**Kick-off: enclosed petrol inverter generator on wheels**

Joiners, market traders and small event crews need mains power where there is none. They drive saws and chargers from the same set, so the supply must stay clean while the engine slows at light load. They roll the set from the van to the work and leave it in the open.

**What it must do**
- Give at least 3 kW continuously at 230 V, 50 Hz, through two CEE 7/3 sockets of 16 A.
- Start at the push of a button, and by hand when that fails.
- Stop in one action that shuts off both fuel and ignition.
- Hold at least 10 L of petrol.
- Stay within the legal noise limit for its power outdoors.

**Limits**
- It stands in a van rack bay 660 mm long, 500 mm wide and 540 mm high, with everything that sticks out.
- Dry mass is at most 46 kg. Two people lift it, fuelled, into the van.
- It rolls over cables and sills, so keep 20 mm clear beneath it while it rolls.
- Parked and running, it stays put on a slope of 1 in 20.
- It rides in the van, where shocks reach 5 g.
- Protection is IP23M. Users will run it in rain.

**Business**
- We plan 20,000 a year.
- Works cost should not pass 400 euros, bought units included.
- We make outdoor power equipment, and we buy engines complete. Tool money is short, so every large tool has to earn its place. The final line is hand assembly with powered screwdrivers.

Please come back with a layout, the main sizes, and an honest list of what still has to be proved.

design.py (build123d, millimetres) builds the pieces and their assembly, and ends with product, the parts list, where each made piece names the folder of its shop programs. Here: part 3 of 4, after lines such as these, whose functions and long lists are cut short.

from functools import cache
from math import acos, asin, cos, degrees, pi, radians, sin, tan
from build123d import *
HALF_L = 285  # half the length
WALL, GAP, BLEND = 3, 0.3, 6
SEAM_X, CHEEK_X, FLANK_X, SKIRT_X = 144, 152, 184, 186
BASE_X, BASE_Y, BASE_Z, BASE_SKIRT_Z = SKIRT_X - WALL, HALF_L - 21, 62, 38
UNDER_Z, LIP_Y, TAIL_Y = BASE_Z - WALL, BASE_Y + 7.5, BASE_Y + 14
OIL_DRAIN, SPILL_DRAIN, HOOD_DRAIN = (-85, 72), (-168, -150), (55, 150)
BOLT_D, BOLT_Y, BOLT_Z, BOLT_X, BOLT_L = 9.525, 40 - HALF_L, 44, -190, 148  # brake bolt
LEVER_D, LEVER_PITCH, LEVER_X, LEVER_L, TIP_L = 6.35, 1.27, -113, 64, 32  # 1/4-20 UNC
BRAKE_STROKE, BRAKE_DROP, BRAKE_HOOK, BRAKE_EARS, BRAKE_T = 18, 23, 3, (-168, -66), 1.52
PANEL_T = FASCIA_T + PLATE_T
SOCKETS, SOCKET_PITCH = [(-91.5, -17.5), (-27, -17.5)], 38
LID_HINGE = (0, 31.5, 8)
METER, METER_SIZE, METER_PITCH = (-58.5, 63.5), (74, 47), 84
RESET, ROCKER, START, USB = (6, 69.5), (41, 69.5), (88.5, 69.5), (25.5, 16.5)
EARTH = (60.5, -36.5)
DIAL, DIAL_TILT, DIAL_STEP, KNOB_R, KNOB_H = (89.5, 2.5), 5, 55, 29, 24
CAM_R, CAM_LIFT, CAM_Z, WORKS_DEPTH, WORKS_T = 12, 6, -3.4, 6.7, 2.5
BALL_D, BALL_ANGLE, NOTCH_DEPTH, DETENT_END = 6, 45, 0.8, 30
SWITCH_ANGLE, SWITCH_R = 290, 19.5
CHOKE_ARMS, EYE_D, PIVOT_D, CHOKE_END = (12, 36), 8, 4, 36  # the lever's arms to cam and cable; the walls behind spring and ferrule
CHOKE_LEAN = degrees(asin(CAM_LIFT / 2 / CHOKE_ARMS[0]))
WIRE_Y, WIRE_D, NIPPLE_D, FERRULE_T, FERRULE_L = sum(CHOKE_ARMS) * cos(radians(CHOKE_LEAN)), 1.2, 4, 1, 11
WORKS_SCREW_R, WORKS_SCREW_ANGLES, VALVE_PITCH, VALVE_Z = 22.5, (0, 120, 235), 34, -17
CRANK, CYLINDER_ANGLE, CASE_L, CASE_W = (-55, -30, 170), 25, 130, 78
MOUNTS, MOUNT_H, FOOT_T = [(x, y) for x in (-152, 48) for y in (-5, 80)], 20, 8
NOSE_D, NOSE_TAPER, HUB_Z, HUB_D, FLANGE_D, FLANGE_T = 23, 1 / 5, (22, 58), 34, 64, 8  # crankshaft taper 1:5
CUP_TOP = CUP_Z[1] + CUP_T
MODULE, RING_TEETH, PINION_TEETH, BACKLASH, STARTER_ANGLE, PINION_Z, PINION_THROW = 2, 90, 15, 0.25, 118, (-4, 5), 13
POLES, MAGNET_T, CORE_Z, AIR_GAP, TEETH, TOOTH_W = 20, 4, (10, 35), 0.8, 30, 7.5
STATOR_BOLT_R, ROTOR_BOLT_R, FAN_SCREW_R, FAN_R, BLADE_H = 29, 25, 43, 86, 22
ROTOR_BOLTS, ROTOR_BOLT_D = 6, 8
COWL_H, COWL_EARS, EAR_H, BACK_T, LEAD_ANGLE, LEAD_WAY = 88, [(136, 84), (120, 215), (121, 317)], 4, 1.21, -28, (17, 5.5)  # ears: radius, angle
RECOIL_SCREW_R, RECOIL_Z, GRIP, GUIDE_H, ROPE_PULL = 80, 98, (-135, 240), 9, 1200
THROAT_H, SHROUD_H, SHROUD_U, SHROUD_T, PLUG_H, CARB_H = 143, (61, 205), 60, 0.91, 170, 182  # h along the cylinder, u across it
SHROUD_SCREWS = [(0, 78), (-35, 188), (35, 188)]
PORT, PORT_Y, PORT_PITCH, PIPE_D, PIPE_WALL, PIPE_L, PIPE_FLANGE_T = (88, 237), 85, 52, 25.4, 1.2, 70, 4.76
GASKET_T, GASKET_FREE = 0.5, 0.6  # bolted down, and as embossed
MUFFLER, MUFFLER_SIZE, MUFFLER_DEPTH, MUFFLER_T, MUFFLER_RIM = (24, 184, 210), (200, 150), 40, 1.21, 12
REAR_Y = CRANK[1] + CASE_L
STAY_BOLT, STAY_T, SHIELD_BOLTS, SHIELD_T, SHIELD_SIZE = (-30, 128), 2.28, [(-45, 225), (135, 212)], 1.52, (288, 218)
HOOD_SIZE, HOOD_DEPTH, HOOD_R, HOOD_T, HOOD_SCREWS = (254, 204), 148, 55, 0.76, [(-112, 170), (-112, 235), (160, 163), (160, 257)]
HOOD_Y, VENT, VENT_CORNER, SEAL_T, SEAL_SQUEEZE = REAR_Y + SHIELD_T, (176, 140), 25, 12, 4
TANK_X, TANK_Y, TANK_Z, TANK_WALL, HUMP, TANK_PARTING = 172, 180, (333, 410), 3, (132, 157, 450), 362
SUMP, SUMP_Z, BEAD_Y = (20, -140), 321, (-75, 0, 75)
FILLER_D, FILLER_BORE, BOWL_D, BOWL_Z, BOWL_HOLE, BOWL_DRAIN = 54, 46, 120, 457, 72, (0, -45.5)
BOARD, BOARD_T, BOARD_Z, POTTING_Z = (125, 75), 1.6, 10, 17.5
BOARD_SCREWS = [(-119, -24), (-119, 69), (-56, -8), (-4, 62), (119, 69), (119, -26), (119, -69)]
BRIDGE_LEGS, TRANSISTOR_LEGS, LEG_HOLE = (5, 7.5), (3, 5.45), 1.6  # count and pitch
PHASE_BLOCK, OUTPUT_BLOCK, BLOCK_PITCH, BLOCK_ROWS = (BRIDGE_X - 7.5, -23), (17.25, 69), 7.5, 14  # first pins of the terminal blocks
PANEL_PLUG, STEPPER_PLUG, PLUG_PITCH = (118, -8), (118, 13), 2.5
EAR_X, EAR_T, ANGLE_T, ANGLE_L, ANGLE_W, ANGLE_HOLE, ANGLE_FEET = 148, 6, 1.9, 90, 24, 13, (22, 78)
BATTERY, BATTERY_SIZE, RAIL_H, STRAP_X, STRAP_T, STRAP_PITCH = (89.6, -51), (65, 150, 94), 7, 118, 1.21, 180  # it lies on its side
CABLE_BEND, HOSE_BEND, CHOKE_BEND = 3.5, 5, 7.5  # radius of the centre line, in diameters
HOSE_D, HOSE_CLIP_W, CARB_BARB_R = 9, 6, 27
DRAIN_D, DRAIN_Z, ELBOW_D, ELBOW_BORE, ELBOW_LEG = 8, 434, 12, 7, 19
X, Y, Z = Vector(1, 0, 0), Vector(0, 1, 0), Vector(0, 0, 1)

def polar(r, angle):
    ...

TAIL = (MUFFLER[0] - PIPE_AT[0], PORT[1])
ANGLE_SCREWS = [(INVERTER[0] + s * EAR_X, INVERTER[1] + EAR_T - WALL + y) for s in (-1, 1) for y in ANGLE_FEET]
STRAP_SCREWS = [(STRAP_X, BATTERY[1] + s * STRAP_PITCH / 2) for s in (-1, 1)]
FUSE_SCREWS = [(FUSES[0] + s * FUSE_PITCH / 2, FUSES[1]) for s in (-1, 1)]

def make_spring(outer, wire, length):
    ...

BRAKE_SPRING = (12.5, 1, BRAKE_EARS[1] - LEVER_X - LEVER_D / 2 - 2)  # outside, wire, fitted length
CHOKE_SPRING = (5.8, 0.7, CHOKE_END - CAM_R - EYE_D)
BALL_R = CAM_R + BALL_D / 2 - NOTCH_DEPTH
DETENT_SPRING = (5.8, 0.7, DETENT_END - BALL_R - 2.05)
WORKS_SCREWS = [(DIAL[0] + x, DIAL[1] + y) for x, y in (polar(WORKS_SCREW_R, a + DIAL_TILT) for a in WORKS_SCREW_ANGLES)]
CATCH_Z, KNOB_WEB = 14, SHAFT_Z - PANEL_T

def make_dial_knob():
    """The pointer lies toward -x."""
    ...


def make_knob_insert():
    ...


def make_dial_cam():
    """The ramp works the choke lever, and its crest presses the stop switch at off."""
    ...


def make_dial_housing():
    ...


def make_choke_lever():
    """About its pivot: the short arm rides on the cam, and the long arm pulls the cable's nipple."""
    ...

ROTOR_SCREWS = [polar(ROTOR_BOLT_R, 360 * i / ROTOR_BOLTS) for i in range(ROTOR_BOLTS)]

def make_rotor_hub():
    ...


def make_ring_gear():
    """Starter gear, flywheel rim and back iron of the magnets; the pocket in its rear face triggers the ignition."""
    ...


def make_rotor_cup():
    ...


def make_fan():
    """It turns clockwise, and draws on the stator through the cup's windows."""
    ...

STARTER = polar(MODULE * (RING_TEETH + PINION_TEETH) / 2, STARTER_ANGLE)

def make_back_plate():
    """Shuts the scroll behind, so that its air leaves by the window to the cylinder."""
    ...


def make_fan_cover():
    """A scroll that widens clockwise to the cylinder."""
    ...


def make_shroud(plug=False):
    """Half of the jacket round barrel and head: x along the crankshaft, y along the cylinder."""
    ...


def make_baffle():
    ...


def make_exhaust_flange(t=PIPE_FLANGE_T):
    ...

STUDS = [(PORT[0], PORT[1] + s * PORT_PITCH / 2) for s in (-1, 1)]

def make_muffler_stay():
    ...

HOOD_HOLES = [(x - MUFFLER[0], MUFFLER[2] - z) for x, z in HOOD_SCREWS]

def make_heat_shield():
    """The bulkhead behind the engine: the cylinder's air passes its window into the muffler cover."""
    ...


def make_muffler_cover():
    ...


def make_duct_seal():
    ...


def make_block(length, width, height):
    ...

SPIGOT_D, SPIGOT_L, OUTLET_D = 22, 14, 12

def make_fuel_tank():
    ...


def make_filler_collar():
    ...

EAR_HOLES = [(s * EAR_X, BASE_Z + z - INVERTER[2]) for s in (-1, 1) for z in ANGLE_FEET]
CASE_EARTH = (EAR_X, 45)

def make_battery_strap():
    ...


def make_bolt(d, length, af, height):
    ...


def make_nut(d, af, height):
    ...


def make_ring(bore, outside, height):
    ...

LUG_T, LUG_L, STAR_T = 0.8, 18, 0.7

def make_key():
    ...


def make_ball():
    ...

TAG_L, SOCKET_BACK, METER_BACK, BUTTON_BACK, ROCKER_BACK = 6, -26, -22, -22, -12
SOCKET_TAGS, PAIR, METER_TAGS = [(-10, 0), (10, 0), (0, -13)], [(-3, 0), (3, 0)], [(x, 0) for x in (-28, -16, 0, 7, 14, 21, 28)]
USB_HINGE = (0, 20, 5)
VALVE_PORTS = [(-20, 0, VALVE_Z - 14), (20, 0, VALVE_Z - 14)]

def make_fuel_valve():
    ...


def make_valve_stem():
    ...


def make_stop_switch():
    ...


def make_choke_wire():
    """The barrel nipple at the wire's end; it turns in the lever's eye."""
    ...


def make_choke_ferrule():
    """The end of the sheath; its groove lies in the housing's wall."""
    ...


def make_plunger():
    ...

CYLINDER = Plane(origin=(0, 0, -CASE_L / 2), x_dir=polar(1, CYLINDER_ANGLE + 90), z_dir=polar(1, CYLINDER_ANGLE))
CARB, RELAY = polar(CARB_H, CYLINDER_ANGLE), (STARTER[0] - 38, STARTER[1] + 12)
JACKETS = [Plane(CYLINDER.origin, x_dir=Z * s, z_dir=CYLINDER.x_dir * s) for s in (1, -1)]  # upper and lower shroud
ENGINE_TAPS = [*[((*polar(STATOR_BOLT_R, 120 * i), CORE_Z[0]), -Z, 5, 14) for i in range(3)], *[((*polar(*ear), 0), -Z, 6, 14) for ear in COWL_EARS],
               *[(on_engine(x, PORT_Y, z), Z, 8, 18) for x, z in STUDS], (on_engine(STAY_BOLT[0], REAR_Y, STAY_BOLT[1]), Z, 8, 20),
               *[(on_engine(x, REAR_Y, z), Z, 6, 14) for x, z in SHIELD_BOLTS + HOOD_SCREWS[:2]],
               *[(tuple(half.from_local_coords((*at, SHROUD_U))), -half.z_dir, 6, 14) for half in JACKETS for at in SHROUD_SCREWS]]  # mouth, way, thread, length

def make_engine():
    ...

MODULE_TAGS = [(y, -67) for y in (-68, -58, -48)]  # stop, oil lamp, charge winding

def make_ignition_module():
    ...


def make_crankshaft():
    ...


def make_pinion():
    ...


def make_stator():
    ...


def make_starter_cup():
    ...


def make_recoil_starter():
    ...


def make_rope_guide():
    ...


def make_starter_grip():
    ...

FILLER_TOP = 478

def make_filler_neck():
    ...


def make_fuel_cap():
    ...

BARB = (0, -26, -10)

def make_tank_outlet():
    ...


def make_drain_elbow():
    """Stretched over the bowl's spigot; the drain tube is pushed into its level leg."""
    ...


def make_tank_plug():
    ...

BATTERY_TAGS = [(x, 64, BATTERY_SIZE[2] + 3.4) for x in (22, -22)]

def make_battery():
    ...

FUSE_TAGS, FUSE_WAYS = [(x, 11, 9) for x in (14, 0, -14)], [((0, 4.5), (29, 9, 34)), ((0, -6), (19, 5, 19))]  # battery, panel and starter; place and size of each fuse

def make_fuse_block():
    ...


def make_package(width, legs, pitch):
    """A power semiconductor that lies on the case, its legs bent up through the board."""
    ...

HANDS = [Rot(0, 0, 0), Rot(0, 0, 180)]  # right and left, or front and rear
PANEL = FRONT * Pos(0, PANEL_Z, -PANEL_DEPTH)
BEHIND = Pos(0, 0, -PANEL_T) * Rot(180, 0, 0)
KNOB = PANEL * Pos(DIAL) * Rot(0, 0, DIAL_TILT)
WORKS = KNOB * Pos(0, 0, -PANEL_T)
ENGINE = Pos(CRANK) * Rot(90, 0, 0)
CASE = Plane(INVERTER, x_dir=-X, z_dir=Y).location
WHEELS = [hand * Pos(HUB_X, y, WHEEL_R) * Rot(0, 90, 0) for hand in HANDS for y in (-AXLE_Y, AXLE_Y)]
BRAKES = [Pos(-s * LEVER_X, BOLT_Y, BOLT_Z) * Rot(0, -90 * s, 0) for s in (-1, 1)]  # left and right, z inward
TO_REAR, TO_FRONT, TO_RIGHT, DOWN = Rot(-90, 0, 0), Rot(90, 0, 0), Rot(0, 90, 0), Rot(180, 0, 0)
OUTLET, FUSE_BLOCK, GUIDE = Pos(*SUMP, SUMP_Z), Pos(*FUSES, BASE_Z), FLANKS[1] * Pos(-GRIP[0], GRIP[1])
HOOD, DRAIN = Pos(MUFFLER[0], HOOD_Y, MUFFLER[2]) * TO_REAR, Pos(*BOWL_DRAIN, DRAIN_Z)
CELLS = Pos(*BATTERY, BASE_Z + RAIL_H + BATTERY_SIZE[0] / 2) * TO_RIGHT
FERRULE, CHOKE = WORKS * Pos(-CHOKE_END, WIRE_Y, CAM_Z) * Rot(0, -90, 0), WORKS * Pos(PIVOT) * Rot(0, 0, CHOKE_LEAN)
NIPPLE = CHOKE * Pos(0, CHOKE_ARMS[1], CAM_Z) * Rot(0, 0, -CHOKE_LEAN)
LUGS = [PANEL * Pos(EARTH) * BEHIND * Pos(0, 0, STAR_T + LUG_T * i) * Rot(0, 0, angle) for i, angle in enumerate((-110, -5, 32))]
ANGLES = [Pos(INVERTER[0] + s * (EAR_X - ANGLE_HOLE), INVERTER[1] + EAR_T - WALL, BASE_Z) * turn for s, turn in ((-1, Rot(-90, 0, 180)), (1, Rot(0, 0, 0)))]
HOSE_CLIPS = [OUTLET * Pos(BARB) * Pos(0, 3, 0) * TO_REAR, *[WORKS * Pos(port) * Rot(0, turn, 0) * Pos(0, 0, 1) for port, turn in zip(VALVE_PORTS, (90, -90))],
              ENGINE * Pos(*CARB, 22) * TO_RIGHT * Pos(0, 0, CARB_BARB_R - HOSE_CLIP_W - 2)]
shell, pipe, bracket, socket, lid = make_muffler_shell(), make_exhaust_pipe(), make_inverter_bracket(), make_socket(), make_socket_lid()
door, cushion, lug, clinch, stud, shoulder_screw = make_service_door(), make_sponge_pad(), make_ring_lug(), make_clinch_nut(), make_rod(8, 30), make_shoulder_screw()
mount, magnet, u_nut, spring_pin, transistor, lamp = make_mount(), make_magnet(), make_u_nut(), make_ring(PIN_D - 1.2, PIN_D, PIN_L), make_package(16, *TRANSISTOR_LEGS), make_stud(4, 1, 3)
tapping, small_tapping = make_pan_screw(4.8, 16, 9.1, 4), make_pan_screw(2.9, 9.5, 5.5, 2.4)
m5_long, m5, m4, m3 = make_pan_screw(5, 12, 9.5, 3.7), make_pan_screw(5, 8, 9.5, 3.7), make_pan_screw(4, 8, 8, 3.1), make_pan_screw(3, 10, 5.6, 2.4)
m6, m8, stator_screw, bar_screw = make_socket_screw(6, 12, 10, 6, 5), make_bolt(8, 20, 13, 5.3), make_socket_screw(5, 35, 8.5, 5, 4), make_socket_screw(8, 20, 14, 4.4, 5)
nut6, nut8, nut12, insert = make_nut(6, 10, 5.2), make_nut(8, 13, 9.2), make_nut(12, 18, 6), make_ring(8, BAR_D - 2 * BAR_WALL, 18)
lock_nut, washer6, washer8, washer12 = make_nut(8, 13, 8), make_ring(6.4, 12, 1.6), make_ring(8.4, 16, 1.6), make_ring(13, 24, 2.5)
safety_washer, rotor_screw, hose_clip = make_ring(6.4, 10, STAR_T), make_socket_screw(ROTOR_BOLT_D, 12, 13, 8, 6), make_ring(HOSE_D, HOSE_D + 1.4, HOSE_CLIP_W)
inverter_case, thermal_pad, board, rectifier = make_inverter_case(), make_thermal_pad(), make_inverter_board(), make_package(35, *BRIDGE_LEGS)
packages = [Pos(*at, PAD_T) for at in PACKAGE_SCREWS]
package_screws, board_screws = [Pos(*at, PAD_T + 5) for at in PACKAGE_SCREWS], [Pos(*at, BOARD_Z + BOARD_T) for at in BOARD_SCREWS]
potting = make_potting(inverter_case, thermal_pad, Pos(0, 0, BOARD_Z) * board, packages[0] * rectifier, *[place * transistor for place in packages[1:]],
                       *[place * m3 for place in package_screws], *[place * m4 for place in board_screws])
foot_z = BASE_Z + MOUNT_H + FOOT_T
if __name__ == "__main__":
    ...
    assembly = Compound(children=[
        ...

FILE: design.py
        PANEL * Pos(USB) * Rot(0, 0, -15) * BEHIND * make_nut(20, 30, 10),  # USB nut-1
        PANEL * Pos(RESET) * Rot(0, 0, 30) * BEHIND * nut12,  # Panel nut-1
        PANEL * Pos(EARTH) * BEHIND * make_ring(6.4, 11, STAR_T),  # Earth lock washer-1
        *[place * lug for place in LUGS],  # Earth lug
        LUGS[-1] * Pos(0, 0, LUG_T) * make_bolt(6, 25, 10, 4),  # Earth bolt-1
        *[PANEL * Pos(*EARTH, z) * washer6 for z in (0, 6.8)],  # Earth washer

        *[PANEL * Pos(*EARTH, z) * nut6 for z in (1.6, 8.4)],  # Earth nut
        KNOB * make_dial_knob(),  # Dial knob-1

        KNOB * make_knob_insert(),  # Knob insert-1
        KNOB * Pos(0, 0, KNOB_WEB + 2.5) * small_tapping,  # Knob screw-1
        WORKS * make_dial_cam(),  # Dial cam-1
        WORKS * make_dial_housing(),  # Dial housing-1
        *[PANEL * Pos(at) * small_tapping for at in WORKS_SCREWS],  # Dial screw
        CHOKE * make_choke_lever(),  # Choke lever-1
        WORKS * Pos(-CHOKE_END, 0, CAM_Z) * TO_RIGHT * make_spring(*CHOKE_SPRING),  # Choke spring-1
        NIPPLE * make_choke_wire(),  # Choke wire-1
        FERRULE * make_choke_ferrule(),  # Choke ferrule-1
        WORKS * Pos(*polar(BALL_R, BALL_ANGLE), CAM_Z) * make_ball(),  # Detent ball-1
        WORKS * Rot(0, 0, BALL_ANGLE + 180) * Pos(-DETENT_END, 0, CAM_Z) * TO_RIGHT * make_spring(*DETENT_SPRING),  # Detent spring-1
        WORKS * Rot(0, 0, SWITCH_ANGLE) * make_stop_switch(),  # Stop switch-1
        WORKS * Rot(0, 0, SWITCH_ANGLE) * make_plunger(),  # Stop plunger-1
        WORKS * make_fuel_valve(),  # Fuel valve-1
        WORKS * make_valve_stem(),  # Valve stem-1
        *[WORKS * Pos(0, s * VALVE_PITCH / 2, VALVE_Z - 2) * DOWN * small_tapping for s in (-1, 1)],  # Valve screw
        *[Pos(*at, BASE_Z) * mount for at in MOUNTS],  # Engine mount
        *[Pos(*at, UNDER_Z) * DOWN * washer8 for at in MOUNTS],  # Mount washer
        *[place * nut8 for place in [Pos(*at, UNDER_Z - 1.6) * DOWN for at in MOUNTS] + [Pos(*at, foot_z) for at in MOUNTS]],  # Mount nut
        ENGINE * make_engine(),  # Engine-1
        ENGINE * make_ignition_module(),  # Ignition module-1
        ENGINE * make_crankshaft(),  # Crankshaft-1
        ENGINE * Pos(STARTER) * Rot(0, 0, STARTER_ANGLE + 180) * make_pinion(),  # Starter pinion-1
        ENGINE * make_key(),  # Rotor key-1
        ENGINE * make_back_plate(),  # Back plate-1
        ENGINE * make_stator(),  # Stator-1
        *[ENGINE * Pos(*polar(STATOR_BOLT_R, 120 * i), CORE_Z[1]) * stator_screw for i in range(3)],  # Stator screw
        ENGINE * make_rotor_hub(),  # Rotor hub-1
        ENGINE * make_rotor_cup(),  # Rotor cup-1
        ENGINE * make_ring_gear(),  # Ring gear-1
        *[ENGINE * Rot(0, 0, 360 * i / POLES) * magnet for i in range(POLES)],  # Rotor magnet
        ENGINE * make_starter_cup(),  # Starter cup-1
        *[ENGINE * Pos(*at, CUP_TOP + 1.5) * rotor_screw for at in ROTOR_SCREWS],  # Rotor screw, thread lock
        ENGINE * Pos(0, 0, HUB_Z[1]) * make_ring(15, 28, 2.5),  # Rotor washer-1
        ENGINE * Pos(0, 0, HUB_Z[1] + 2.5) * make_nut(14, 21, 12.8),  # Rotor nut-1
        ENGINE * make_fan(),  # Fan-1
        *[ENGINE * Pos(*polar(FAN_SCREW_R, 60 + 120 * i), CUP_TOP + WALL) * m5 for i in range(3)],  # Fan screw, thread lock
        ENGINE * make_fan_cover(),  # Fan cover-1
        *[ENGINE * Pos(*polar(*ear), BACK_T) * shoulder_screw for ear in COWL_EARS],  # Fan cover screw
        ENGINE * JACKETS[0].location * make_shroud(),  # Upper shroud-1
        ENGINE * JACKETS[1].location * make_shroud(plug=True),  # Lower shroud-1
        *[ENGINE * half.location * Pos(*at, SHROUD_U + SHROUD_T) * m6 for half in JACKETS for at in SHROUD_SCREWS],  # Shroud screw, thread lock
        ENGINE * make_recoil_starter(),  # Recoil starter-1
        *[ENGINE * Pos(*polar(RECOIL_SCREW_R, 90 + 120 * i), RECOIL_Z + WALL) * tapping for i in range(3)],  # Recoil screw
        GUIDE * make_rope_guide(),  # Rope guide-1
        GUIDE * Pos(0, 0, -WALL) * DOWN * nut12,  # Guide nut-1
        GUIDE * Pos(0, 0, GUIDE_H) * make_starter_grip(),  # Starter grip-1
        *[Pos(MUFFLER) * hand * TO_FRONT * Pos(0, 0, MUFFLER_T / 2) * shell for hand in HANDS],  # Muffler shell
        Pos(MUFFLER) * TO_FRONT * make_baffle(),  # Muffler baffle-1
        *[Pos(x, y, PORT[1]) * TO_REAR * pipe for x, y in ((PORT[0], PORT_Y + GASKET_T), (TAIL[0], HALF_L - 1 - PIPE_L))],  # Exhaust pipe
        Pos(PORT[0], PORT_Y, PORT[1]) * TO_REAR * make_exhaust_flange(GASKET_FREE),  # Exhaust gasket-1
        Pos(PORT[0], PORT_Y + GASKET_T, PORT[1]) * TO_REAR * make_exhaust_flange(),  # Exhaust flange-1
        Pos(STAY_BOLT[0], 0, 0) * make_muffler_stay(),  # Muffler stay-1
        *[Pos(x, PORT_Y + 16, z) * TO_REAR * stud for x, z in STUDS],  # Exhaust stud
        *[Pos(x, PORT_Y + GASKET_T + PIPE_FLANGE_T, z) * TO_REAR * lock_nut for x, z in STUDS],  # Exhaust nut
        Pos(STAY_BOLT[0], HOOD_Y + STAY_T, STAY_BOLT[1]) * TO_REAR * m8,  # Muffler bolt, thread lock-1
        Pos(0, HOOD_Y, 0) * TO_FRONT * make_heat_shield(),  # Heat shield-1
        *[Pos(x, REAR_Y, z) * TO_FRONT * clinch for x, z in HOOD_SCREWS[2:]],  # Shield nut
        *[Pos(x, HOOD_Y, z) * TO_REAR * m6 for x, z in SHIELD_BOLTS],  # Shield screw, thread lock
        HOOD * make_muffler_cover(),  # Muffler cover-1
        *[HOOD * Pos(*at, HOOD_T) * safety_washer for at in HOOD_HOLES],  # Muffler lock washer
        *[HOOD * Pos(*at, HOOD_T + STAR_T) * m6 for at in HOOD_HOLES],  # Muffler cover screw
        HOOD * Pos(0, 0, HOOD_DEPTH) * make_duct_seal(),  # Duct seal-1
        Pos(MUFFLER[0], HOOD_Y + 60, MUFFLER[2] + HOOD_SIZE[1] / 2) * make_block(140, 105, 6),  # Heat mat-1
        Location() * make_fuel_tank(),  # Fuel tank-1
        Location() * make_filler_neck(),  # Filler neck-1
        Location() * make_filler_collar(),  # Filler collar-1
        Location() * make_fuel_cap(),  # Fuel cap-1
        DRAIN * make_drain_elbow(),  # Drain elbow-1
        OUTLET * make_tank_outlet(),  # Tank outlet-1
        *[place * hose_clip for place in HOSE_CLIPS],  # Hose clip
        Pos(0, -TANK_Y - SPIGOT_L, TANK_PARTING) * TO_FRONT * make_tank_plug(),  # Tank plug-1
        CASE * inverter_case,  # Inverter case-1
        CASE * thermal_pad,  # Thermal pad-1
        CASE * packages[0] * rectifier,  # Rectifier-1
        CASE * packages[1] * make_package(16, *TRANSISTOR_LEGS),  # Boost diode-1
        *[CASE * place * transistor for place in packages[2:]],  # Power transistor
        *[CASE * place * m3 for place in package_screws],  # Package screw
        CASE * Pos(0, 0, BOARD_Z) * board,  # Inverter board-1
        *[CASE * place * m4 for place in board_screws],  # Board screw
        CASE * potting,  # Potting-1
        *[place * bracket for place in ANGLES],  # Inverter bracket
        *[CASE * Pos(*at, EAR_T - WALL + ANGLE_T) * m5 for at in EAR_HOLES],  # Inverter screw, thread lock
        CASE * Pos(*CASE_EARTH, EAR_T - WALL) * m5,  # Earth screw-1
        *[Pos(*at, BASE_Z + ANGLE_T) * tapping for at in ANGLE_SCREWS],  # Bracket screw
        CELLS * make_battery(),  # Battery-1
        Pos(STRAP_X, BATTERY[1], BASE_Z) * make_battery_strap(),  # Battery strap-1
        *[Pos(*at, BASE_Z + STRAP_T) * tapping for at in STRAP_SCREWS],  # Strap screw
        FUSE_BLOCK * make_fuse_block(),  # Fuse block-1
        FUSE_BLOCK * Pos(*FUSE_WAYS[0][0], 8) * make_block(*FUSE_WAYS[0][1]),  # Starter fuse-1
        FUSE_BLOCK * Pos(*FUSE_WAYS[1][0], 8) * make_block(*FUSE_WAYS[1][1]),  # Panel fuse-1
        *[Pos(*at, BASE_Z + WALL) * tapping for at in FUSE_SCREWS],  # Fuse block screw
    ])

    def copies(name, *numbers):
        return [f"{name}-{n}" for n in (range(1, numbers[0] + 1) if len(numbers) == 1 else numbers)]

    def spot(place, *point):
        return [round(v, 3) for v in (place * Pos(*point)).position]

    def way(place, *vector):
        return [round(v, 4) for v in (place * Pos(*vector)).position - place.position]

    def made(name, material, finish, **more):
        return {name: {"folder": name.lower().replace(" ", "_"), "material": material, "finish": finish, **more}}

    def unit(name, finish, material, grams, *threads, **more):
        return {"bought": name, "finish": finish, "material": material, "grams": grams, **({"threads": list(threads)} if threads else {}), **more}

    def thread(male, d, pitch, start, end):
        return {"male": male, "d": d, "pitch": pitch, "from": list(start), "to": list(end)}

    def put(names, source=None, travel=60):
        return {"put": [names] if isinstance(names, str) else names, **({"from": list(source), "travel": travel} if source else {})}

    def joint(name, kind, at, axis, limits=None, **more):
        return {"name": name, "type": kind, "on": "frame", "moves": name, "at": at, "axis": axis, **({"range": limits} if limits else {}), **more}

    BLACK, ZINC, GALVANISED, PITCH = "#2b2c30 plastic", "zinc steel", "galvanised steel DX51D", {3: 0.5, 4: 0.7, 5: 0.8, 6: 1, 8: 1.25}
    ENGINE_NAME = "petrol engine 223 cm3 OHV with carburettor, self-opening choke, throttle stepper, air box, ignition with pick-up, oil switch, charge regulator and 12 V starter motor with relay"
    SOCKET_NAME, METER_NAME = "panel socket CEE 7/3 16 A 250 V with sprung lid", "generator meter module 230 V with oil, fault and output lamps"
    START_NAME, RESET_NAME, ROCKER_NAME = "push button 16 mm 12 V 3 A, green", "push button 12 mm 12 V 1 A, red", "sealed snap-in rocker switch IP65, 21 x 15, 6 A"
    USB_NAME, VALVE_NAME, STOP_NAME = "USB-A and USB-C outlet 12 V to 5 V 3 A with cap", "rotary fuel valve, 6 mm barbs", "subminiature change-over microswitch 5 A"
    FILLER_NAME, CHOKE_NAME = "weld-on filler neck 54 mm with strainer and vented cap", "lined Bowden cable with 1.2 wire rope 7 x 7, barrel nipple and grooved ferrule"
    standard = {"TAPPING 4.8x16": ["Cover screw", "Frame screw", "Brake screw", "Panel screw", "Recoil screw", "Bracket screw", "Strap screw", "Fuse block screw"],
                "TAPPING 2.9x9.5": ["Knob screw", "Dial screw", "Valve screw"], "ISO7045 M5x12": ["Case screw"], "ISO7045 M4x8": ["Socket screw", "Board screw"],
                "ISO7045 M5x8": ["Fan screw, thread lock", "Inverter screw, thread lock", "Earth screw"], "ISO7045 M3x10": ["Meter screw", "Package screw"],
                "ISO4762 M8x12": ["Rotor screw, thread lock"], "ISO4762 M6x12": ["Shield screw, thread lock", "Shroud screw, thread lock", "Muffler cover screw"],
                "ISO4762 M5x35": ["Stator screw"], "ISO7380 M8x20": ["Handle screw"], "ISO4017 M8x20": ["Muffler bolt, thread lock"],
                "ISO4017 M6x25": ["Earth bolt"], "ISO4032 M6": ["Earth nut"], "ISO7040 M8": ["Mount nut"], "ISO4032 M14x1.5": ["Rotor nut"],
                "ISO4035 M12x1": ["Panel nut", "Guide nut"], "ISO4035 M16x1": ["Start nut"], "ISO4035 M20x1": ["USB nut"], "ISO7089 M6": ["Earth washer"], "ISO7089 M8": ["Mount washer", "Handle washer"],
                "ISO7089 M10": ["Brake washer"], "ISO7089 M12": ["Wheel washer"], "ISO7089 M14": ["Rotor washer"], "BALL 6": ["Detent ball"],
                "ROD M8x30": ["Exhaust stud"], "CLINCH M6": ["Shield nut"]}
    blackened = ("Case screw", "Panel screw", "Cover screw", "Frame screw", "Handle screw", "Inverter screw, thread lock", "Bracket screw", "Strap screw")
    meter = ["Meter-1", "Meter display-1", *copies("Meter lamp", 3), "Meter key-1"]
    rotor = ["Crankshaft-1", "Rotor key-1", "Rotor hub-1", "Rotor cup-1", "Ring gear-1", *copies("Rotor magnet", POLES), "Starter cup-1", *copies("Rotor screw, thread lock", ROTOR_BOLTS),
             "Rotor washer-1", "Rotor nut-1", "Fan-1", *copies("Fan screw, thread lock", 3)]
    right_nuts, left_nuts = copies("U-nut", 2, 4, 6, 7, 9, 11), copies("U-nut", 1, 3, 5, 8, 10, 12)
    door_nuts = copies("U-nut", 13, 14), copies("U-nut", 15, 16)
    cushions = {"Side frame-1": copies("Sponge pad", 4), "Side frame-2": copies("Sponge pad", 5, 6, 7, 8), "Top cover-1": copies("Sponge pad", 9, 10), "Service door-1": ["Sponge pad-12"]}
    power = ["Rectifier-1", "Boost diode-1", *copies("Power transistor", 5)]
    ENDS = ((1, 1), (2, 2), (3, 2), (4, 1))  # each end, and its bar or axle
    forward, along, upward = way(PANEL, 0, 0, 1), way(ENGINE, *CYLINDER.z_dir), way(ENGINE, *CYLINDER.x_dir)

    def lead(d, finish, *points, bend=CABLE_BEND, last="frame"):
        """Straight runs between the points, with an arc of bend x d at each corner."""
        line = [Vector(*p) for p in points]
        ways = [(b - a).normalized() for a, b in zip(line, line[1:])]
        stations = [("frame", line[0], ways[0])]
        for corner, before, after in zip(line[1:], ways, ways[1:]):
            reach = bend * d * tan(radians(before.get_angle(after)) / 2)
            arc = Edge.make_tangent_arc(corner - before * reach, before, corner + after * reach)
            stations += [("frame", arc @ t, arc % t) for t in (0, 0.5, 1)]
        stations.append((last, line[-1], ways[-1]))
        return {"d": d, "finish": finish, "through": [[body, [round(v, 3) for v in at], [round(v, 4) for v in w]] for body, at, w in stations]}

    def tag(at, offset, back, run=18):
        """The tip of a terminal behind the panel, and the lead's first corner."""
        return [spot(PANEL * Pos(at), *offset, back - TAG_L - clear) for clear in (0, run)]

    def pin(at, dx, dy, height):
        """The mouth of a terminal on the board, and the lead's first corner."""
        return [spot(CASE, at[0] + dx, at[1] + dy, BOARD_Z + BOARD_T + height + clear) for clear in (0, 18)]

    def link(d, finish, start, *rest, **more):
        return lead(d, finish, *start, *rest[:-1], *rest[-1][::-1], **more)

    # Wiring, hoses and cords
    left, right = ([tag(at, t, SOCKET_BACK) for t in SOCKET_TAGS] for at in SOCKETS)
    reset, start, usb = ([tag(at, t, BUTTON_BACK, 12) for t in PAIR] for at in (RESET, START, USB))

    economy, meter_tags = [tag(ROCKER, t, ROCKER_BACK) for t in PAIR], [tag(METER, t, METER_BACK) for t in METER_TAGS]

    common, off, running = ([spot(WORKS * Rot(0, 0, SWITCH_ANGLE), SWITCH_R + r, 8 * s, z) for r, z in ((14, CAM_Z), (22, -16))] for s in (-1, 0, 1))
    plus, minus = ([spot(CELLS, x, y + clear, z) for clear in (0, 20)] for x, y, z in BATTERY_TAGS)
    feed, fused, cranking = ([spot(FUSE_BLOCK, x, y + TAG_L + clear, z) for clear in (0, 24)] for x, y, z in FUSE_TAGS)
    earth, case_earth = [[spot(place, LUG_L + clear, 0, 2.5 + clear) for clear in (0, 10)] for place in LUGS], [spot(CASE, *CASE_EARTH, EAR_T - WALL + z) for z in (3.7, 30)]
    relay = [[spot(ENGINE, RELAY[0] + x, RELAY[1] + y, z) for z in (-30, -12)] for x, y in ((-6, -3), (6, -3), (0, 7))]  # battery, and the coil
    carb = [[spot(ENGINE * Pos(CARB) * Rot(0, 0, angle), r, 0, z) for r in (16, run)] for angle, z, run in ((90, 20, 40), (125, 36, 44), (0, 22, 74))]  # stepper, choke, fuel
    crankcase = [[spot(ENGINE, CASE_W + x, -50, z) for x in (0, 45)] for z in (-92, -102, -112)]
    module = [[spot(ENGINE, CASE_W + x + TAG_L, *at) for x in (14, 36)] for at in MODULE_TAGS]
    ports = [[spot(WORKS, x * k, y, z) for k in (0.6, 3.6)] for x, y, z in VALVE_PORTS]
    winding = [[spot(ENGINE * Rot(0, 0, LEAD_ANGLE), r, y, BACK_T + 2.8) for r in (58, 138)] for y in (-5.4, -2.2, 1, 4.8)]
    keys = [pin(PANEL_PLUG, 0, PLUG_PITCH * i, 7) for i in range(6)]
    mains, earthed = ("brown plastic", "blue plastic"), "green plastic"
    beside = [(58, -200, 250), (52, -162, 238), (62, -145, 150), (78, -105, 108), (78, -15, 108)]  # the loom from the panel, past the engine
    across, from_fuses = [(0, -165, 262), (-148, -135, 275), (-174, -60, 285)], [(78, 103, 85), (78, 40, 108)]
    cables = [
        *[link(3, BLACK, winding[i], (70, -150, 112 + 4 * i), pin(PHASE_BLOCK, BLOCK_PITCH * i, -BLOCK_ROWS * (i % 2), 14)) for i in range(3)],
        link(4, "white plastic", winding[3], module[2]),  # charge winding, two cores
        *[cable for i, colour in enumerate(mains) for cable in (
            link(3.5, colour, pin(OUTPUT_BLOCK, BLOCK_PITCH * i, 0, 14), (-25 + 8 * i, -190, 262), right[i]), link(3.5, colour, right[i], (-70 + 20 * i, -216, 282), left[i]),
            link(2, colour, left[i], meter_tags[i]))],
        link(3.5, earthed, earth[0], (30, -215, 244), right[2]), link(3.5, earthed, right[2], left[2]),
        link(3.5, earthed, earth[1], (60, -208, 244), (-135, -200, 246), case_earth), link(3.5, earthed, earth[2], *beside, crankcase[0]),
        *[link(1.6, "grey plastic", keys[i], (-115 + 2 * i, -180, 190), (-90 + 2 * i, -195, 260), (-30 + 2 * i, -215, 320), end)
          for i, end in enumerate((reset[0], economy[1], reset[1], *meter_tags[2:5]))],
        link(1.6, "grey plastic", reset[0], economy[0]), link(1.6, "yellow plastic", meter_tags[5], (-10, -205, 275), *beside, module[1]),
        link(1.6, BLACK, meter_tags[6], (-5, -222, 272), common),
        link(4, BLACK, pin(STEPPER_PLUG, 0, 2 * PLUG_PITCH, 7), (-100, -180, 240), (0, -170, 296), (40, -125, 308), (75, -60, 312), carb[0]),  # five cores
        # 12 V: both branches are fused; at off the dial's switch earths the ignition, and opens the return of USB outlet and starter relay
        link(6, "red plastic", plus, (172, 62, 106), (172, 103, 114), feed), link(6, BLACK, minus, (150, 62, 124), crankcase[1]),
        link(6, "red plastic", cranking, *from_fuses, *beside[-2:0:-1], *across, relay[0]),
        link(2, "red plastic", fused, *from_fuses, *beside[-2::-1], (125, -215, 325), start[0]), link(2, "red plastic", start[0], (50, -222, 335), usb[0]),
        link(2, "white plastic", start[1], *across, relay[1]), link(2, BLACK, usb[1], (50, -200, 315), *across, relay[2]),
        link(2, BLACK, running, (75, -215, 262), (60, -215, 312), usb[1]), link(2, BLACK, common, *beside, crankcase[2]), link(2, BLACK, off, *beside, module[0]),
        link(HOSE_D, "black rubber", [spot(OUTLET * Pos(BARB), 0, y, 0) for y in (12, -9)], ports[0], bend=HOSE_BEND),
        link(HOSE_D, "black rubber", ports[1], (174, -140, 268), carb[2], bend=HOSE_BEND),
        lead(DRAIN_D, "black plastic", spot(DRAIN, 0, -ELBOW_BORE, 0), (0, -158, DRAIN_Z), (-15, -188, 405), (-60, -196, 365), (-160, -190, 260),
             (*SPILL_DRAIN, 150), (*SPILL_DRAIN, UNDER_Z - 15), bend=HOSE_BEND),  # polyurethane tube; drains the filler bowl under the base
        link(4, BLACK, [spot(FERRULE, 0, 0, FERRULE_L + clear) for clear in (0, 33)], (2, -175, 294), (45, -122, 304), carb[1], bend=CHOKE_BEND),
        lead(WIRE_D, "steel", spot(FERRULE, 0, 0, -FERRULE_T), spot(NIPPLE, -NIPPLE_D / 2, 0, 0), last="choke"),  # pulls the choke shut
        lead(4, "white plastic", spot(ENGINE, *polar(71, 178), 107), spot(GUIDE, 0, 0, -22), spot(GUIDE, 0, 0, GUIDE_H - 8), last="pull"),
    ]

    product = {
        "name": "Enclosed petrol inverter generator 3.5 kW, outdoor",
        "yearly": 20000,
        "pieces": {
            **made("Base", "PP-GF30", BLACK), **made("Side frame", "PP", BLACK), **made("Top cover", "PP", BLACK), **made("Bezel", "PP", BLACK),
            **made("Side cover", "ASA", "#aeb4c0 plastic"), **made("Starter cover", "ASA", "#aeb4c0 plastic"), **made("Foam liner", "foam", "dark grey foam"),
            **made("Intake grille", "PP", BLACK), **made("Rear grille", "PA6-GF30", BLACK), **made("Service door", "PP", BLACK),
            **made("Handle bar", "mild steel S235", "#34363b paint"),
            **made("Axle", "mild steel S235", ZINC), **made("Wheel hub", "PP", BLACK), **made("Tyre", "TPE", "#303236 rubber"),
            **made("Brake bracket", "steel DC01", "black paint"), **made("Right brake bracket", "steel DC01", "black paint"), **made("Brake tip", "TPE", "#d8231f plastic"),
            **made("Brake bolt", "free-cutting steel 11SMnPb30", ZINC, threads=[thread(False, LEVER_D, LEVER_PITCH, (0, -4.7, LEVER_X - BOLT_X), (0, 4.7, LEVER_X - BOLT_X))]),
            **made("Brake lever", "mild steel S235", ZINC, threads=[thread(True, LEVER_D, LEVER_PITCH, (0, 0, 0), (0, 0, 10))]),
            **made("Brake spring", "stainless steel 304", "stainless steel"), **made("Choke spring", "stainless steel 304", "stainless steel"),
            **made("Detent spring", "stainless steel 304", "stainless steel"),
            **made("Panel plate", "steel DC01", "black paint"), **made("Fascia", "stainless steel 430", "stainless steel"),
            **made("Dial knob", "ASA", BLACK), **made("Knob insert", "ASA", "#f2551d plastic"), **made("Dial cam", "acetal (POM)", "white plastic"),
            **made("Dial housing", "PA6-GF30", BLACK), **made("Choke lever", "PA6", "white plastic"),
            **made("Rotor hub", "steel C45", "blackened steel"), **made("Rotor cup", "steel DC01", ZINC), **made("Fan", "PA6-GF30", "white plastic"),
            **made("Fan cover", "PA6-GF30", BLACK), **made("Muffler shell", "steel DC01", "silver paint"), **made("Muffler baffle", "steel DC01", "silver paint"),
            **made("Exhaust pipe", "mild steel S235", "silver paint"), **made("Exhaust flange", "mild steel S235", "silver paint"),
            **made("Muffler stay", "steel DC01", "silver paint"), **made("Muffler cover", "steel DC01", "silver paint"), **made("Ring gear", "case-hardening steel 16MnCr5", ZINC),
            **made("Heat shield", GALVANISED, ZINC), **made("Back plate", GALVANISED, ZINC), **made("Upper shroud", GALVANISED, ZINC), **made("Lower shroud", GALVANISED, ZINC),
            **made("Sponge pad", "foam", "dark grey foam"),
            **made("Fuel tank", "HDPE", "black plastic"), **made("Filler collar", "rubber NBR", "black rubber"),
            **made("Inverter case", "aluminium A380", "black paint"), **made("Inverter board", "FR4", "green"), **made("Thermal pad", "silicone", "grey rubber"),
            **made("Inverter bracket", "steel DC01", "black paint"), **made("Battery strap", "steel DC01", "black paint"),
            **{name: {"bought": size, **({"finish": "blackened steel"} if name in blackened else {})} for size, names in standard.items() for name in names},
            "U-nut": unit("U-nut clip M5 for 3 mm", ZINC, "spring steel", 2, thread(False, 5, 0.8, (0, 0, -3.6), (0, 0, -7.8)), flexible=True),
            "Wheel pin": unit("slotted spring pin ISO 8752 3 x 22", "stainless steel", "stainless steel", 0.8),
            "Tube insert": unit("threaded tube insert M8, barbed, for 25.4 tube", ZINC, "steel", 18, thread(False, 8, 1.25, (0, 0, 0), (0, 0, 18))),
            "Engine mount": unit("rubber mount 30 x 20, two M8 studs", "black rubber", "rubber", 45, thread(True, 8, 1.25, (0, 0, 0), (0, 0, -16)),
                                 thread(True, 8, 1.25, (0, 0, MOUNT_H), (0, 0, MOUNT_H + 20))),
            "Engine": unit(ENGINE_NAME, "aluminium", "aluminium", 14500, *[thread(False, d, PITCH[d], at, Vector(at) + axis * length) for at, axis, d, length in ENGINE_TAPS]),
            "Crankshaft": unit(ENGINE_NAME, "steel", "steel", 350, thread(True, 14, 1.5, (0, 0, HUB_Z[1] - 1), (0, 0, 76))),
            "Ignition module": unit(ENGINE_NAME, BLACK, "PBT", 120), "Exhaust gasket": unit("embossed steel exhaust gasket, 52 pitch", "stainless steel", "stainless steel", 5, flexible=True),
            "Rotor key": unit("Woodruff key DIN 6888 4 x 6.5", "steel", "steel", 2.4), "Starter pinion": unit(ENGINE_NAME, "blackened steel", "hardened steel", 80),
            "Fan cover screw": unit("hex flange shoulder screw M6 x 12, shoulder 8 x 4", ZINC, "steel", 9, thread(True, 6, 1, (0, 0, 0), (0, 0, -12))),
            "Exhaust nut": unit("all-metal lock nut ISO 7042 M8, copper plated", "copper", "steel", 6, thread(False, 8, 1.25, (0, 0, 0), (0, 0, 8))),
            "Muffler lock washer": unit("serrated safety washer 6.4 x 10 x 0.7 for M6 cap screws", ZINC, "spring steel", 0.3),
            "Duct seal": unit("self-adhesive silicone sponge strip 12 x 12", "dark grey foam", "closed-cell silicone foam", 25),
            "Heat mat": unit("self-adhesive heat mat 6 mm, glass fibre faced with aluminium foil", "aluminium", "glass fibre", 20),
            "Rope guide": unit("flared rope guide M12 x 1, hardened", "nickel", "steel", 25, thread(True, 12, 1, (0, 0, 0), (0, 0, -10))),
            "Choke wire": unit(CHOKE_NAME, "steel", "steel", 0.4), "Choke ferrule": unit(CHOKE_NAME, "brass", "brass", 2),
            "Earth lug": unit("crimp ring terminal M6, 2.5 mm2", "tin", "copper", 1.5), "Earth lock washer": unit("serrated lock washer DIN 6798 A 6.4", ZINC, "spring steel", 0.4),
            "Fuse block": unit("two-way blade fuse block 32 V 60 A", BLACK, "PA6", 30), "Starter fuse": unit("maxi blade fuse 32 V 50 A", "red plastic", "PA6", 6),
            "Panel fuse": unit("blade fuse 32 V 5 A", "#c8a064 plastic", "PA6", 1.5),
            "Potting": unit("self-bonding silicone potting compound, 40 Shore A, 0.8 W/mK, UL 94 V-0", "black rubber", "silicone", 950),
            "Stator": unit("wound stator 135 x 25, 30 teeth, three-phase 230 V 4 kW, with charge winding", "copper", "steel", 2300),
            "Rotor magnet": unit("arc magnet NdFeB N35SH 25 x 18 x 4", "nickel", "steel", 14),
            "Starter cup": unit("pawl cup for recoil starter", ZINC, "steel", 140),
            "Recoil starter": unit("recoil starter with pawls and rewind spring", "black paint", "steel", 550),
            "Starter grip": unit("starter grip on its rope", BLACK, "PA6", 20),
            "Filler neck": unit(FILLER_NAME, BLACK, "HDPE", 25, thread(True, FILLER_D, 4, (0, 0, 463), (0, 0, FILLER_TOP))),
            "Fuel cap": unit(FILLER_NAME, BLACK, "HDPE", 45, thread(False, FILLER_D, 4, (0, 0, 463), (0, 0, FILLER_TOP))),
            "Tank outlet": unit("weld-on tank outlet elbow, 6 mm barb", BLACK, "HDPE", 4), "Tank plug": unit("weld-in blanking plug 16 mm", BLACK, "HDPE", 2),
            "Hose clip": unit("spring band clip for 9 mm fuel hose", ZINC, "spring steel", 1.2),
            "Drain elbow": unit("rubber hose elbow 90 degrees, bore 7, NBR", "black rubber", "rubber NBR", 3),
            "Fuel valve": unit(VALVE_NAME, "zinc", "zinc", 45), "Valve stem": unit(VALVE_NAME, "brass", "brass", 3),
            "Stop switch": unit(STOP_NAME, BLACK, "PBT", 2), "Stop plunger": unit(STOP_NAME, "red plastic", "PBT", 0.1),
            "Socket": unit(SOCKET_NAME, "#2f3138 plastic", "PA6", 35), "Socket lid": unit(SOCKET_NAME, "#242424 plastic", "PA6", 9),
            "Meter": unit(METER_NAME, "#17171a plastic", "ABS", 55, *[thread(False, 3, 0.5, (x, 0, -PANEL_T), (x, 0, -PANEL_T - 5)) for x in (-METER_PITCH / 2, METER_PITCH / 2)]),
            "Meter display": unit(METER_NAME, "#76857a plastic", "PC", 2), "Meter lamp": unit(METER_NAME, "white plastic", "PC", 0.1),
            "Meter key": unit(METER_NAME, BLACK, "ABS", 0.2),
            "Start switch": unit(START_NAME, "#48484b plastic", "PA6", 10, thread(True, 16, 1, (0, 0, 0), (0, 0, -14))), "Start button": unit(START_NAME, "#35c423 plastic", "PC", 1),
            "Reset switch": unit(RESET_NAME, "#48484b plastic", "PA6", 6, thread(True, 12, 1, (0, 0, 0), (0, 0, -14))), "Reset button": unit(RESET_NAME, "#e0302c plastic", "PC", 1),
            "Economy switch": unit(ROCKER_NAME, BLACK, "PA6", 4), "Economy rocker": unit(ROCKER_NAME, BLACK, "PA6", 1),
            "USB outlet": unit(USB_NAME, BLACK, "PA6", 18, thread(True, 20, 1, (0, 0, 0), (0, 0, -16))), "USB cap": unit(USB_NAME, "#242424 plastic", "PA6", 2),
            "Battery": unit("sealed lead-acid battery 12 V 7 Ah", BLACK, "ABS", 2200),
            "Rectifier": unit("three-phase bridge rectifier GUO40-08NO1 800 V 40 A", BLACK, "epoxy", 9),
            "Power transistor": unit("power MOSFET C3M0065090D 900 V 36 A, TO-247", BLACK, "epoxy", 6),
            "Boost diode": unit("Schottky diode C3D30065D 650 V 30 A, TO-247", BLACK, "epoxy", 6),
        },
        "bodies": {
            "frame": [], "crank": rotor, "pinion": ["Starter pinion-1"], **{f"wheel {n}": [f"Wheel hub-{n}", f"Tyre-{n}"] for n in range(1, 5)},
            **{f"brake {n}": [f"Brake {part}-{n}" for part in ("bolt", "lever", "tip", "washer")] for n in (1, 2)},
            "dial": ["Dial knob-1", "Knob insert-1", "Knob screw-1", "Dial cam-1", "Valve stem-1"], "choke": ["Choke lever-1", "Choke wire-1"], "detent": ["Detent ball-1"],
            "plunger": ["Stop plunger-1"], "lid 1": ["Socket lid-1"], "lid 2": ["Socket lid-2"], "usb cap": ["USB cap-1"], "start": ["Start button-1"],
            "reset": ["Reset button-1"], "economy": ["Economy rocker-1"], "fuel cap": ["Fuel cap-1"], "pull": ["Starter grip-1"],
        },
        "joins": [
            *[[f"Tyre-{n}", f"Wheel hub-{n}", "overmould"] for n in range(1, 5)],
            *[[f"Tube insert-{n}", f"Handle bar-{bar}", "press"] for n, bar in ENDS],
            *[[f"Wheel pin-{n}", f"Axle-{axle}", "press"] for n, axle in ENDS],
            *[[nut, "Side frame-1", "clamp"] for nut in right_nuts + door_nuts[0]], *[[nut, "Side frame-2", "clamp"] for nut in left_nuts + door_nuts[1]],
            *[[name, on, "press"] for on, names in cushions.items() for name in names], *[[f"{name} fuse-1", "Fuse block-1", "press"] for name in ("Starter", "Panel")],
            ["Sponge pad-11", "Battery strap-1", "glue"], ["Duct seal-1", "Muffler cover-1", "glue"], ["Heat mat-1", "Muffler cover-1", "glue"],
            *[[name, "Heat shield-1", "press"] for name in copies("Shield nut", 2)], ["Potting-1", "Inverter case-1", "glue"],
            ["Ring gear-1", "Rotor cup-1", "weld"],  # six stitches at the rim's soft end, before the magnets go in
            *[[name, "Ring gear-1", "glue"] for name in copies("Rotor magnet", POLES)],
            ["Foam liner-1", "Side cover-1", "glue"], ["Foam liner-2", "Starter cover-1", "glue"], ["Fascia-1", "Panel plate-1", "glue"],
            *[[f"Brake lever-{n}", f"Brake bolt-{n}", "glue"] for n in (1, 2)],  # thread lock
            *[[f"Brake tip-{n}", f"Brake lever-{n}", "press"] for n in (1, 2)], ["Knob insert-1", "Dial knob-1", "snap"],
            ["Economy switch-1", "Panel plate-1", "snap"],
            ["Filler collar-1", "Filler neck-1", "press"], ["Drain elbow-1", "Top cover-1", "press"],
            ["Filler neck-1", "Fuel tank-1", "weld"], ["Tank outlet-1", "Fuel tank-1", "weld"], ["Tank plug-1", "Fuel tank-1", "weld"],  # hot-plate welds
            *[[f"Muffler shell-{n}", other, "weld"] for n in (1, 2) for other in ("Muffler baffle-1", f"Exhaust pipe-{n}")],  # seam and MIG welds
            ["Exhaust flange-1", "Exhaust pipe-1", "weld"], ["Muffler stay-1", "Muffler shell-1", "weld"],
            *[[name, "Inverter board-1", "solder"] for name in power],
        ],

        "joints": [
            joint("crank", "hinge", list(CRANK), [0, 1, 0]),
            joint("pinion", "turn-slide", spot(ENGINE, *STARTER, 0), forward, {"slide": [0, PINION_THROW], "turn": [0, 360 * RING_TEETH / PINION_TEETH]}),
            *[joint(f"wheel {n}", "hinge", spot(wheel, 0, 0, 10), [1, 0, 0]) for n, wheel in enumerate(WHEELS, 1)],
            *[joint(f"brake {n}", "turn-slide", spot(BRAKES[n - 1], 0, 0, 0), [s, 0, 0], {"slide": [-BRAKE_HOOK, BRAKE_STROKE], "turn": sorted([0, s * BRAKE_DROP])},
                    after={f"brake {n}.slide": -BRAKE_HOOK, f"brake {n}.turn": s * BRAKE_DROP}) for n, s in ((1, -1), (2, 1))],
            joint("dial", "hinge", spot(WORKS, 0, 0, 0), [0, 1, 0], [0, 2 * DIAL_STEP], holds_by=["Detent ball-1", "Dial cam-1"]),
            joint("choke", "hinge", spot(CHOKE, 0, 0, CAM_Z), [0, 1, 0], [0, 2 * CHOKE_LEAN]),
            joint("detent", "slide", spot(WORKS, *polar(BALL_R, BALL_ANGLE), CAM_Z), way(WORKS, *polar(1, BALL_ANGLE), 0), [0, NOTCH_DEPTH]),
            joint("plunger", "slide", spot(WORKS, *polar(SWITCH_R, SWITCH_ANGLE), CAM_Z), way(WORKS, *polar(1, SWITCH_ANGLE), 0), [-0.8, 0]),
            *[joint(f"lid {n}", "hinge", spot(PANEL * Pos(at), *LID_HINGE), [-1, 0, 0], [0, 110], holds_by="hand") for n, at in enumerate(SOCKETS, 1)],
            joint("usb cap", "hinge", spot(PANEL * Pos(USB), *USB_HINGE), [-1, 0, 0], [0, 100], holds_by="hand"),
            joint("start", "slide", spot(PANEL, *START, 0), [0, 1, 0], [0, 2]), joint("reset", "slide", spot(PANEL, *RESET, 0), [0, 1, 0], [0, 2]),
            joint("economy", "hinge", spot(PANEL, *ROCKER, 0), [-1, 0, 0], [0, 22], holds_by=["Economy rocker-1", "Economy switch-1"]),
            joint("fuel cap", "screw", [0, 0, FILLER_TOP], [0, 0, 1], [0, 1440], pitch=4, comes_out=True),
            joint("pull", "slide", [-FLANK_X, *GRIP], [-1, 0, 0], [0, ROPE_PULL]),  # the rope's end is knotted in the reel
        ],
        "stops": [{"joint": "dial", "at": at, "between": ["Dial cam-1", "Dial housing-1"]} for at in (0, 2 * DIAL_STEP)],
        "followers": [{"joint": name, "between": [copy, "Dial cam-1"], "toward": -1} for name, copy in (("choke", "Choke lever-1"), ("detent", "Detent ball-1"), ("plunger", "Stop plunger-1"))],
        "rolls": {"along": [0, 1, 0], "wheels": [[f"wheel {n}", f"Tyre-{n}"] for n in range(1, 5)]},
        "springs": [
            *[{"copy": f"Brake spring-{n}", "from": ["frame", [-s * BRAKE_EARS[1], BOLT_Y, BOLT_Z]],
               "to": [f"brake {n}", [-s * (BRAKE_EARS[1] - BRAKE_SPRING[2]), BOLT_Y, BOLT_Z]]} for n, s in ((1, -1), (2, 1))],
            {"copy": "Choke spring-1", "from": ["frame", spot(WORKS, -CHOKE_END, 0, CAM_Z)], "to": ["choke", spot(WORKS, -CAM_R - EYE_D, 0, CAM_Z)]},
            {"copy": "Detent spring-1", "from": ["frame", spot(WORKS, *polar(DETENT_END, BALL_ANGLE), CAM_Z)],
             "to": ["detent", spot(WORKS, *polar(DETENT_END - DETENT_SPRING[2], BALL_ANGLE), CAM_Z)]},
        ],
        "cables": cables,
        # IP23M is what ISO 8528-13 asks of an air-cooled portable set.
        "spec": {"size": [593, 448, 511], "grams": 41000, "volts": 230, "watts": 3500, "ip": 23, "hot": {"Muffler shell-1": 350, "Muffler shell-2": 300},
                 "flows": [{"of": "exhaust gas", "in": [PORT[0], PORT_Y + 5, PORT[1]], "out": [TAIL[0], HALF_L - 6, TAIL[1]], "bore": 9},
                           {"of": "petrol", "in": [0, 0, HUMP[2] + 15], "out": [*SUMP, SUMP_Z + 1.5], "bore": 3.5},
                           {"of": "cooling air", "in": spot(ENGINE, 0, 47, COWL_H - 5), "out": [MUFFLER[0] + 40, HALF_L - 15, MUFFLER[2]], "bore": 10}],
                 "loads": [{"on": bar, "newtons": 250, "way": [0, 0, 1]} for bar in copies("Handle bar", 2)] + [{"joint": "crank", "newton_metres": 14}]},
        "order": [
            put("Base-1"), put(["Brake bracket-1", "Right brake bracket-1"], -Z), put(copies("Brake screw", 4), -Z), put(copies("Brake spring", 2), -Z),
            put(copies("Brake washer", 2), -Z), put("Brake bolt-1", -X, 140), put("Brake bolt-2", X, 140), put(copies("Brake lever", 2), -Y), put(copies("Brake tip", 2), -Y),
            put(copies("Engine mount", 4), Z), put(copies("Mount washer", 4), -Z), put(copies("Mount nut", 4), -Z),
            {"group": "rotor", "steps": [put("Rotor cup-1"), put("Ring gear-1", Y), put(copies("Rotor magnet", POLES), Y), put("Rotor hub-1", Y), put("Starter cup-1", -Y),
                                         put(copies("Rotor screw, thread lock", ROTOR_BOLTS), -Y), put("Fan-1", -Y), put(copies("Fan screw, thread lock", 3), -Y)]},
            {"group": "muffler", "steps": [put("Muffler shell-1"), put("Exhaust pipe-1", -Y), put("Exhaust flange-1", -Y), put("Muffler stay-1", -Y),
                                           put("Muffler baffle-1", Y), put("Muffler shell-2", Y), put("Exhaust pipe-2", Y)]},
            {"group": "bulkhead", "steps": [put("Heat shield-1"), put(copies("Shield nut", 2), -Y)]},
            {"group": "power unit", "steps": [
                put(["Engine-1", "Crankshaft-1", "Starter pinion-1", "Ignition module-1"]), put("Back plate-1", -Y, 130), put("Rotor key-1", X), put("Stator-1", -Y, 80),
                put(copies("Stator screw", 3), -Y), put("@rotor", -Y, 90), put("Rotor washer-1", -Y), put("Rotor nut-1", -Y), put("Fan cover-1", -Y, 130),
                put(copies("Fan cover screw", 3), -Y, 120), put("Recoil starter-1", -Y), put(copies("Recoil screw", 3), -Y),
                put(copies("Exhaust stud", 2), Y), put("Exhaust gasket-1", Y), put("@bulkhead", Y), put(copies("Shield screw, thread lock", 2), Y), put("@muffler", Y, 150),
                put(copies("Exhaust nut", 2), Y, 20), put("Muffler bolt, thread lock-1", Y, 25),
                put("Upper shroud-1", along, 150), put(copies("Shroud screw, thread lock", 3), upward, 20),
                {"put": ["Lower shroud-1"], "path": [[k * v for v in axis] for k, axis in ((-13, upward), (10, along), (-8, upward), (150, along))]},
                put(copies("Shroud screw, thread lock", 4, 5, 6), [-v for v in upward], 20),
                put("Muffler cover-1", Y, 200), put(copies("Muffler lock washer", 4), Y, 160), put(copies("Muffler cover screw", 4), Y, 160),
                put("Duct seal-1", Y), put("Heat mat-1", Z), put("Hose clip-4", X)]},
            {"group": "inverter", "steps": [
                put("Inverter case-1"), put("Thermal pad-1", Y), put(power, Y), put(copies("Package screw", len(power)), Y), put("Inverter board-1", Y),
                put(copies("Board screw", len(BOARD_SCREWS)), Y), {"put": ["Potting-1"], "in_place": "poured"},
                put(copies("Inverter bracket", 2), Y), put([*copies("Inverter screw, thread lock", 4), "Earth screw-1"], Y)]},
            {"group": "strap", "steps": [put("Battery strap-1"), put("Sponge pad-11", -Z)]}, put("@strap", Z), put(copies("Strap screw", 2), Z, 100),
            put("Fuse block-1", Z), put(["Starter fuse-1", "Panel fuse-1"], Z), put(copies("Fuse block screw", 2), Z, 100),
            put("@inverter", Z), put(copies("Bracket screw", 4), Z, 200), put("@power unit", Z, 200),
            *[{"put": copies("Mount nut", *nuts), "path": [[0, 0, 15], [out, 0, 0]]} for nuts, out in (((5, 6), -60), ((7, 8), 160))],
            {"group": "left frame", "steps": [put("Side frame-2"), put(left_nuts, X, 20), put("U-nut-15", -Y, 20), put("U-nut-16", Y, 20), put(cushions["Side frame-2"], X),
                                              put("Rope guide-1", -X), put("Guide nut-1", X)]},
            put("@left frame", -X, 90), put(copies("Frame screw", 5, 6, 7, 8), -X),
            {"group": "tank", "steps": [put("Fuel tank-1"), put("Filler neck-1", Z), put("Tank outlet-1", -Z), put("Tank plug-1", -Y), put("Hose clip-1", -Y)]},
            put("@tank", X, 380), {"group": "top", "steps": [put("Top cover-1"), put([*cushions["Top cover-1"], "Drain elbow-1"], -Z)]}, put("@top", Z, 80),
            {"group": "front bar", "steps": [put("Handle bar-1"), put("Tube insert-1", X), put("Tube insert-4", -X)]}, put("@front bar", X, 360),
            {"group": "rear bar", "steps": [put("Handle bar-2"), put("Tube insert-2", X), put("Tube insert-3", -X)]}, put("@rear bar", X, 360),
            {"group": "right frame", "steps": [put("Side frame-1"), put(right_nuts, -X, 20), put("U-nut-13", Y, 20), put("U-nut-14", -Y, 20), put(cushions["Side frame-1"], -X)]},
            put("@right frame", X, 90),
            put(copies("Handle washer", 2), X), put(copies("Handle washer", 3, 4), -X), put([*copies("Frame screw", 4), *copies("Handle screw", 2)], X),
            put(copies("Handle screw", 3, 4), -X), put(copies("Axle", 2), X, 460),
            *[step for n, source in ((1, X), (2, X), (3, -X), (4, -X)) for step in (
                {"group": f"wheel {n}", "steps": [put(f"Wheel hub-{n}"), put(f"Tyre-{n}", source)]}, put(f"@wheel {n}", source), put(f"Wheel washer-{n}", source),
                put(f"Wheel pin-{n}", Z, 20))],
            put("Intake grille-1", -Y), put("Bezel-1", -Y), put(copies("Case screw", 6), -Y), put("Rear grille-1", Y), put(copies("Case screw", *range(7, 13)), Y),
            {"group": "dial works", "steps": [put("Dial housing-1"), put("Dial cam-1", -Y), put(["Stop switch-1", "Stop plunger-1"], -Y), put(["Choke lever-1", "Detent ball-1"], -Y),
                                              put(["Choke ferrule-1", "Choke wire-1"], -Y), put(["Choke spring-1", "Detent spring-1"], -Y),
                                              put(["Fuel valve-1", "Valve stem-1"], Y), put(copies("Valve screw", 2), Y)]},
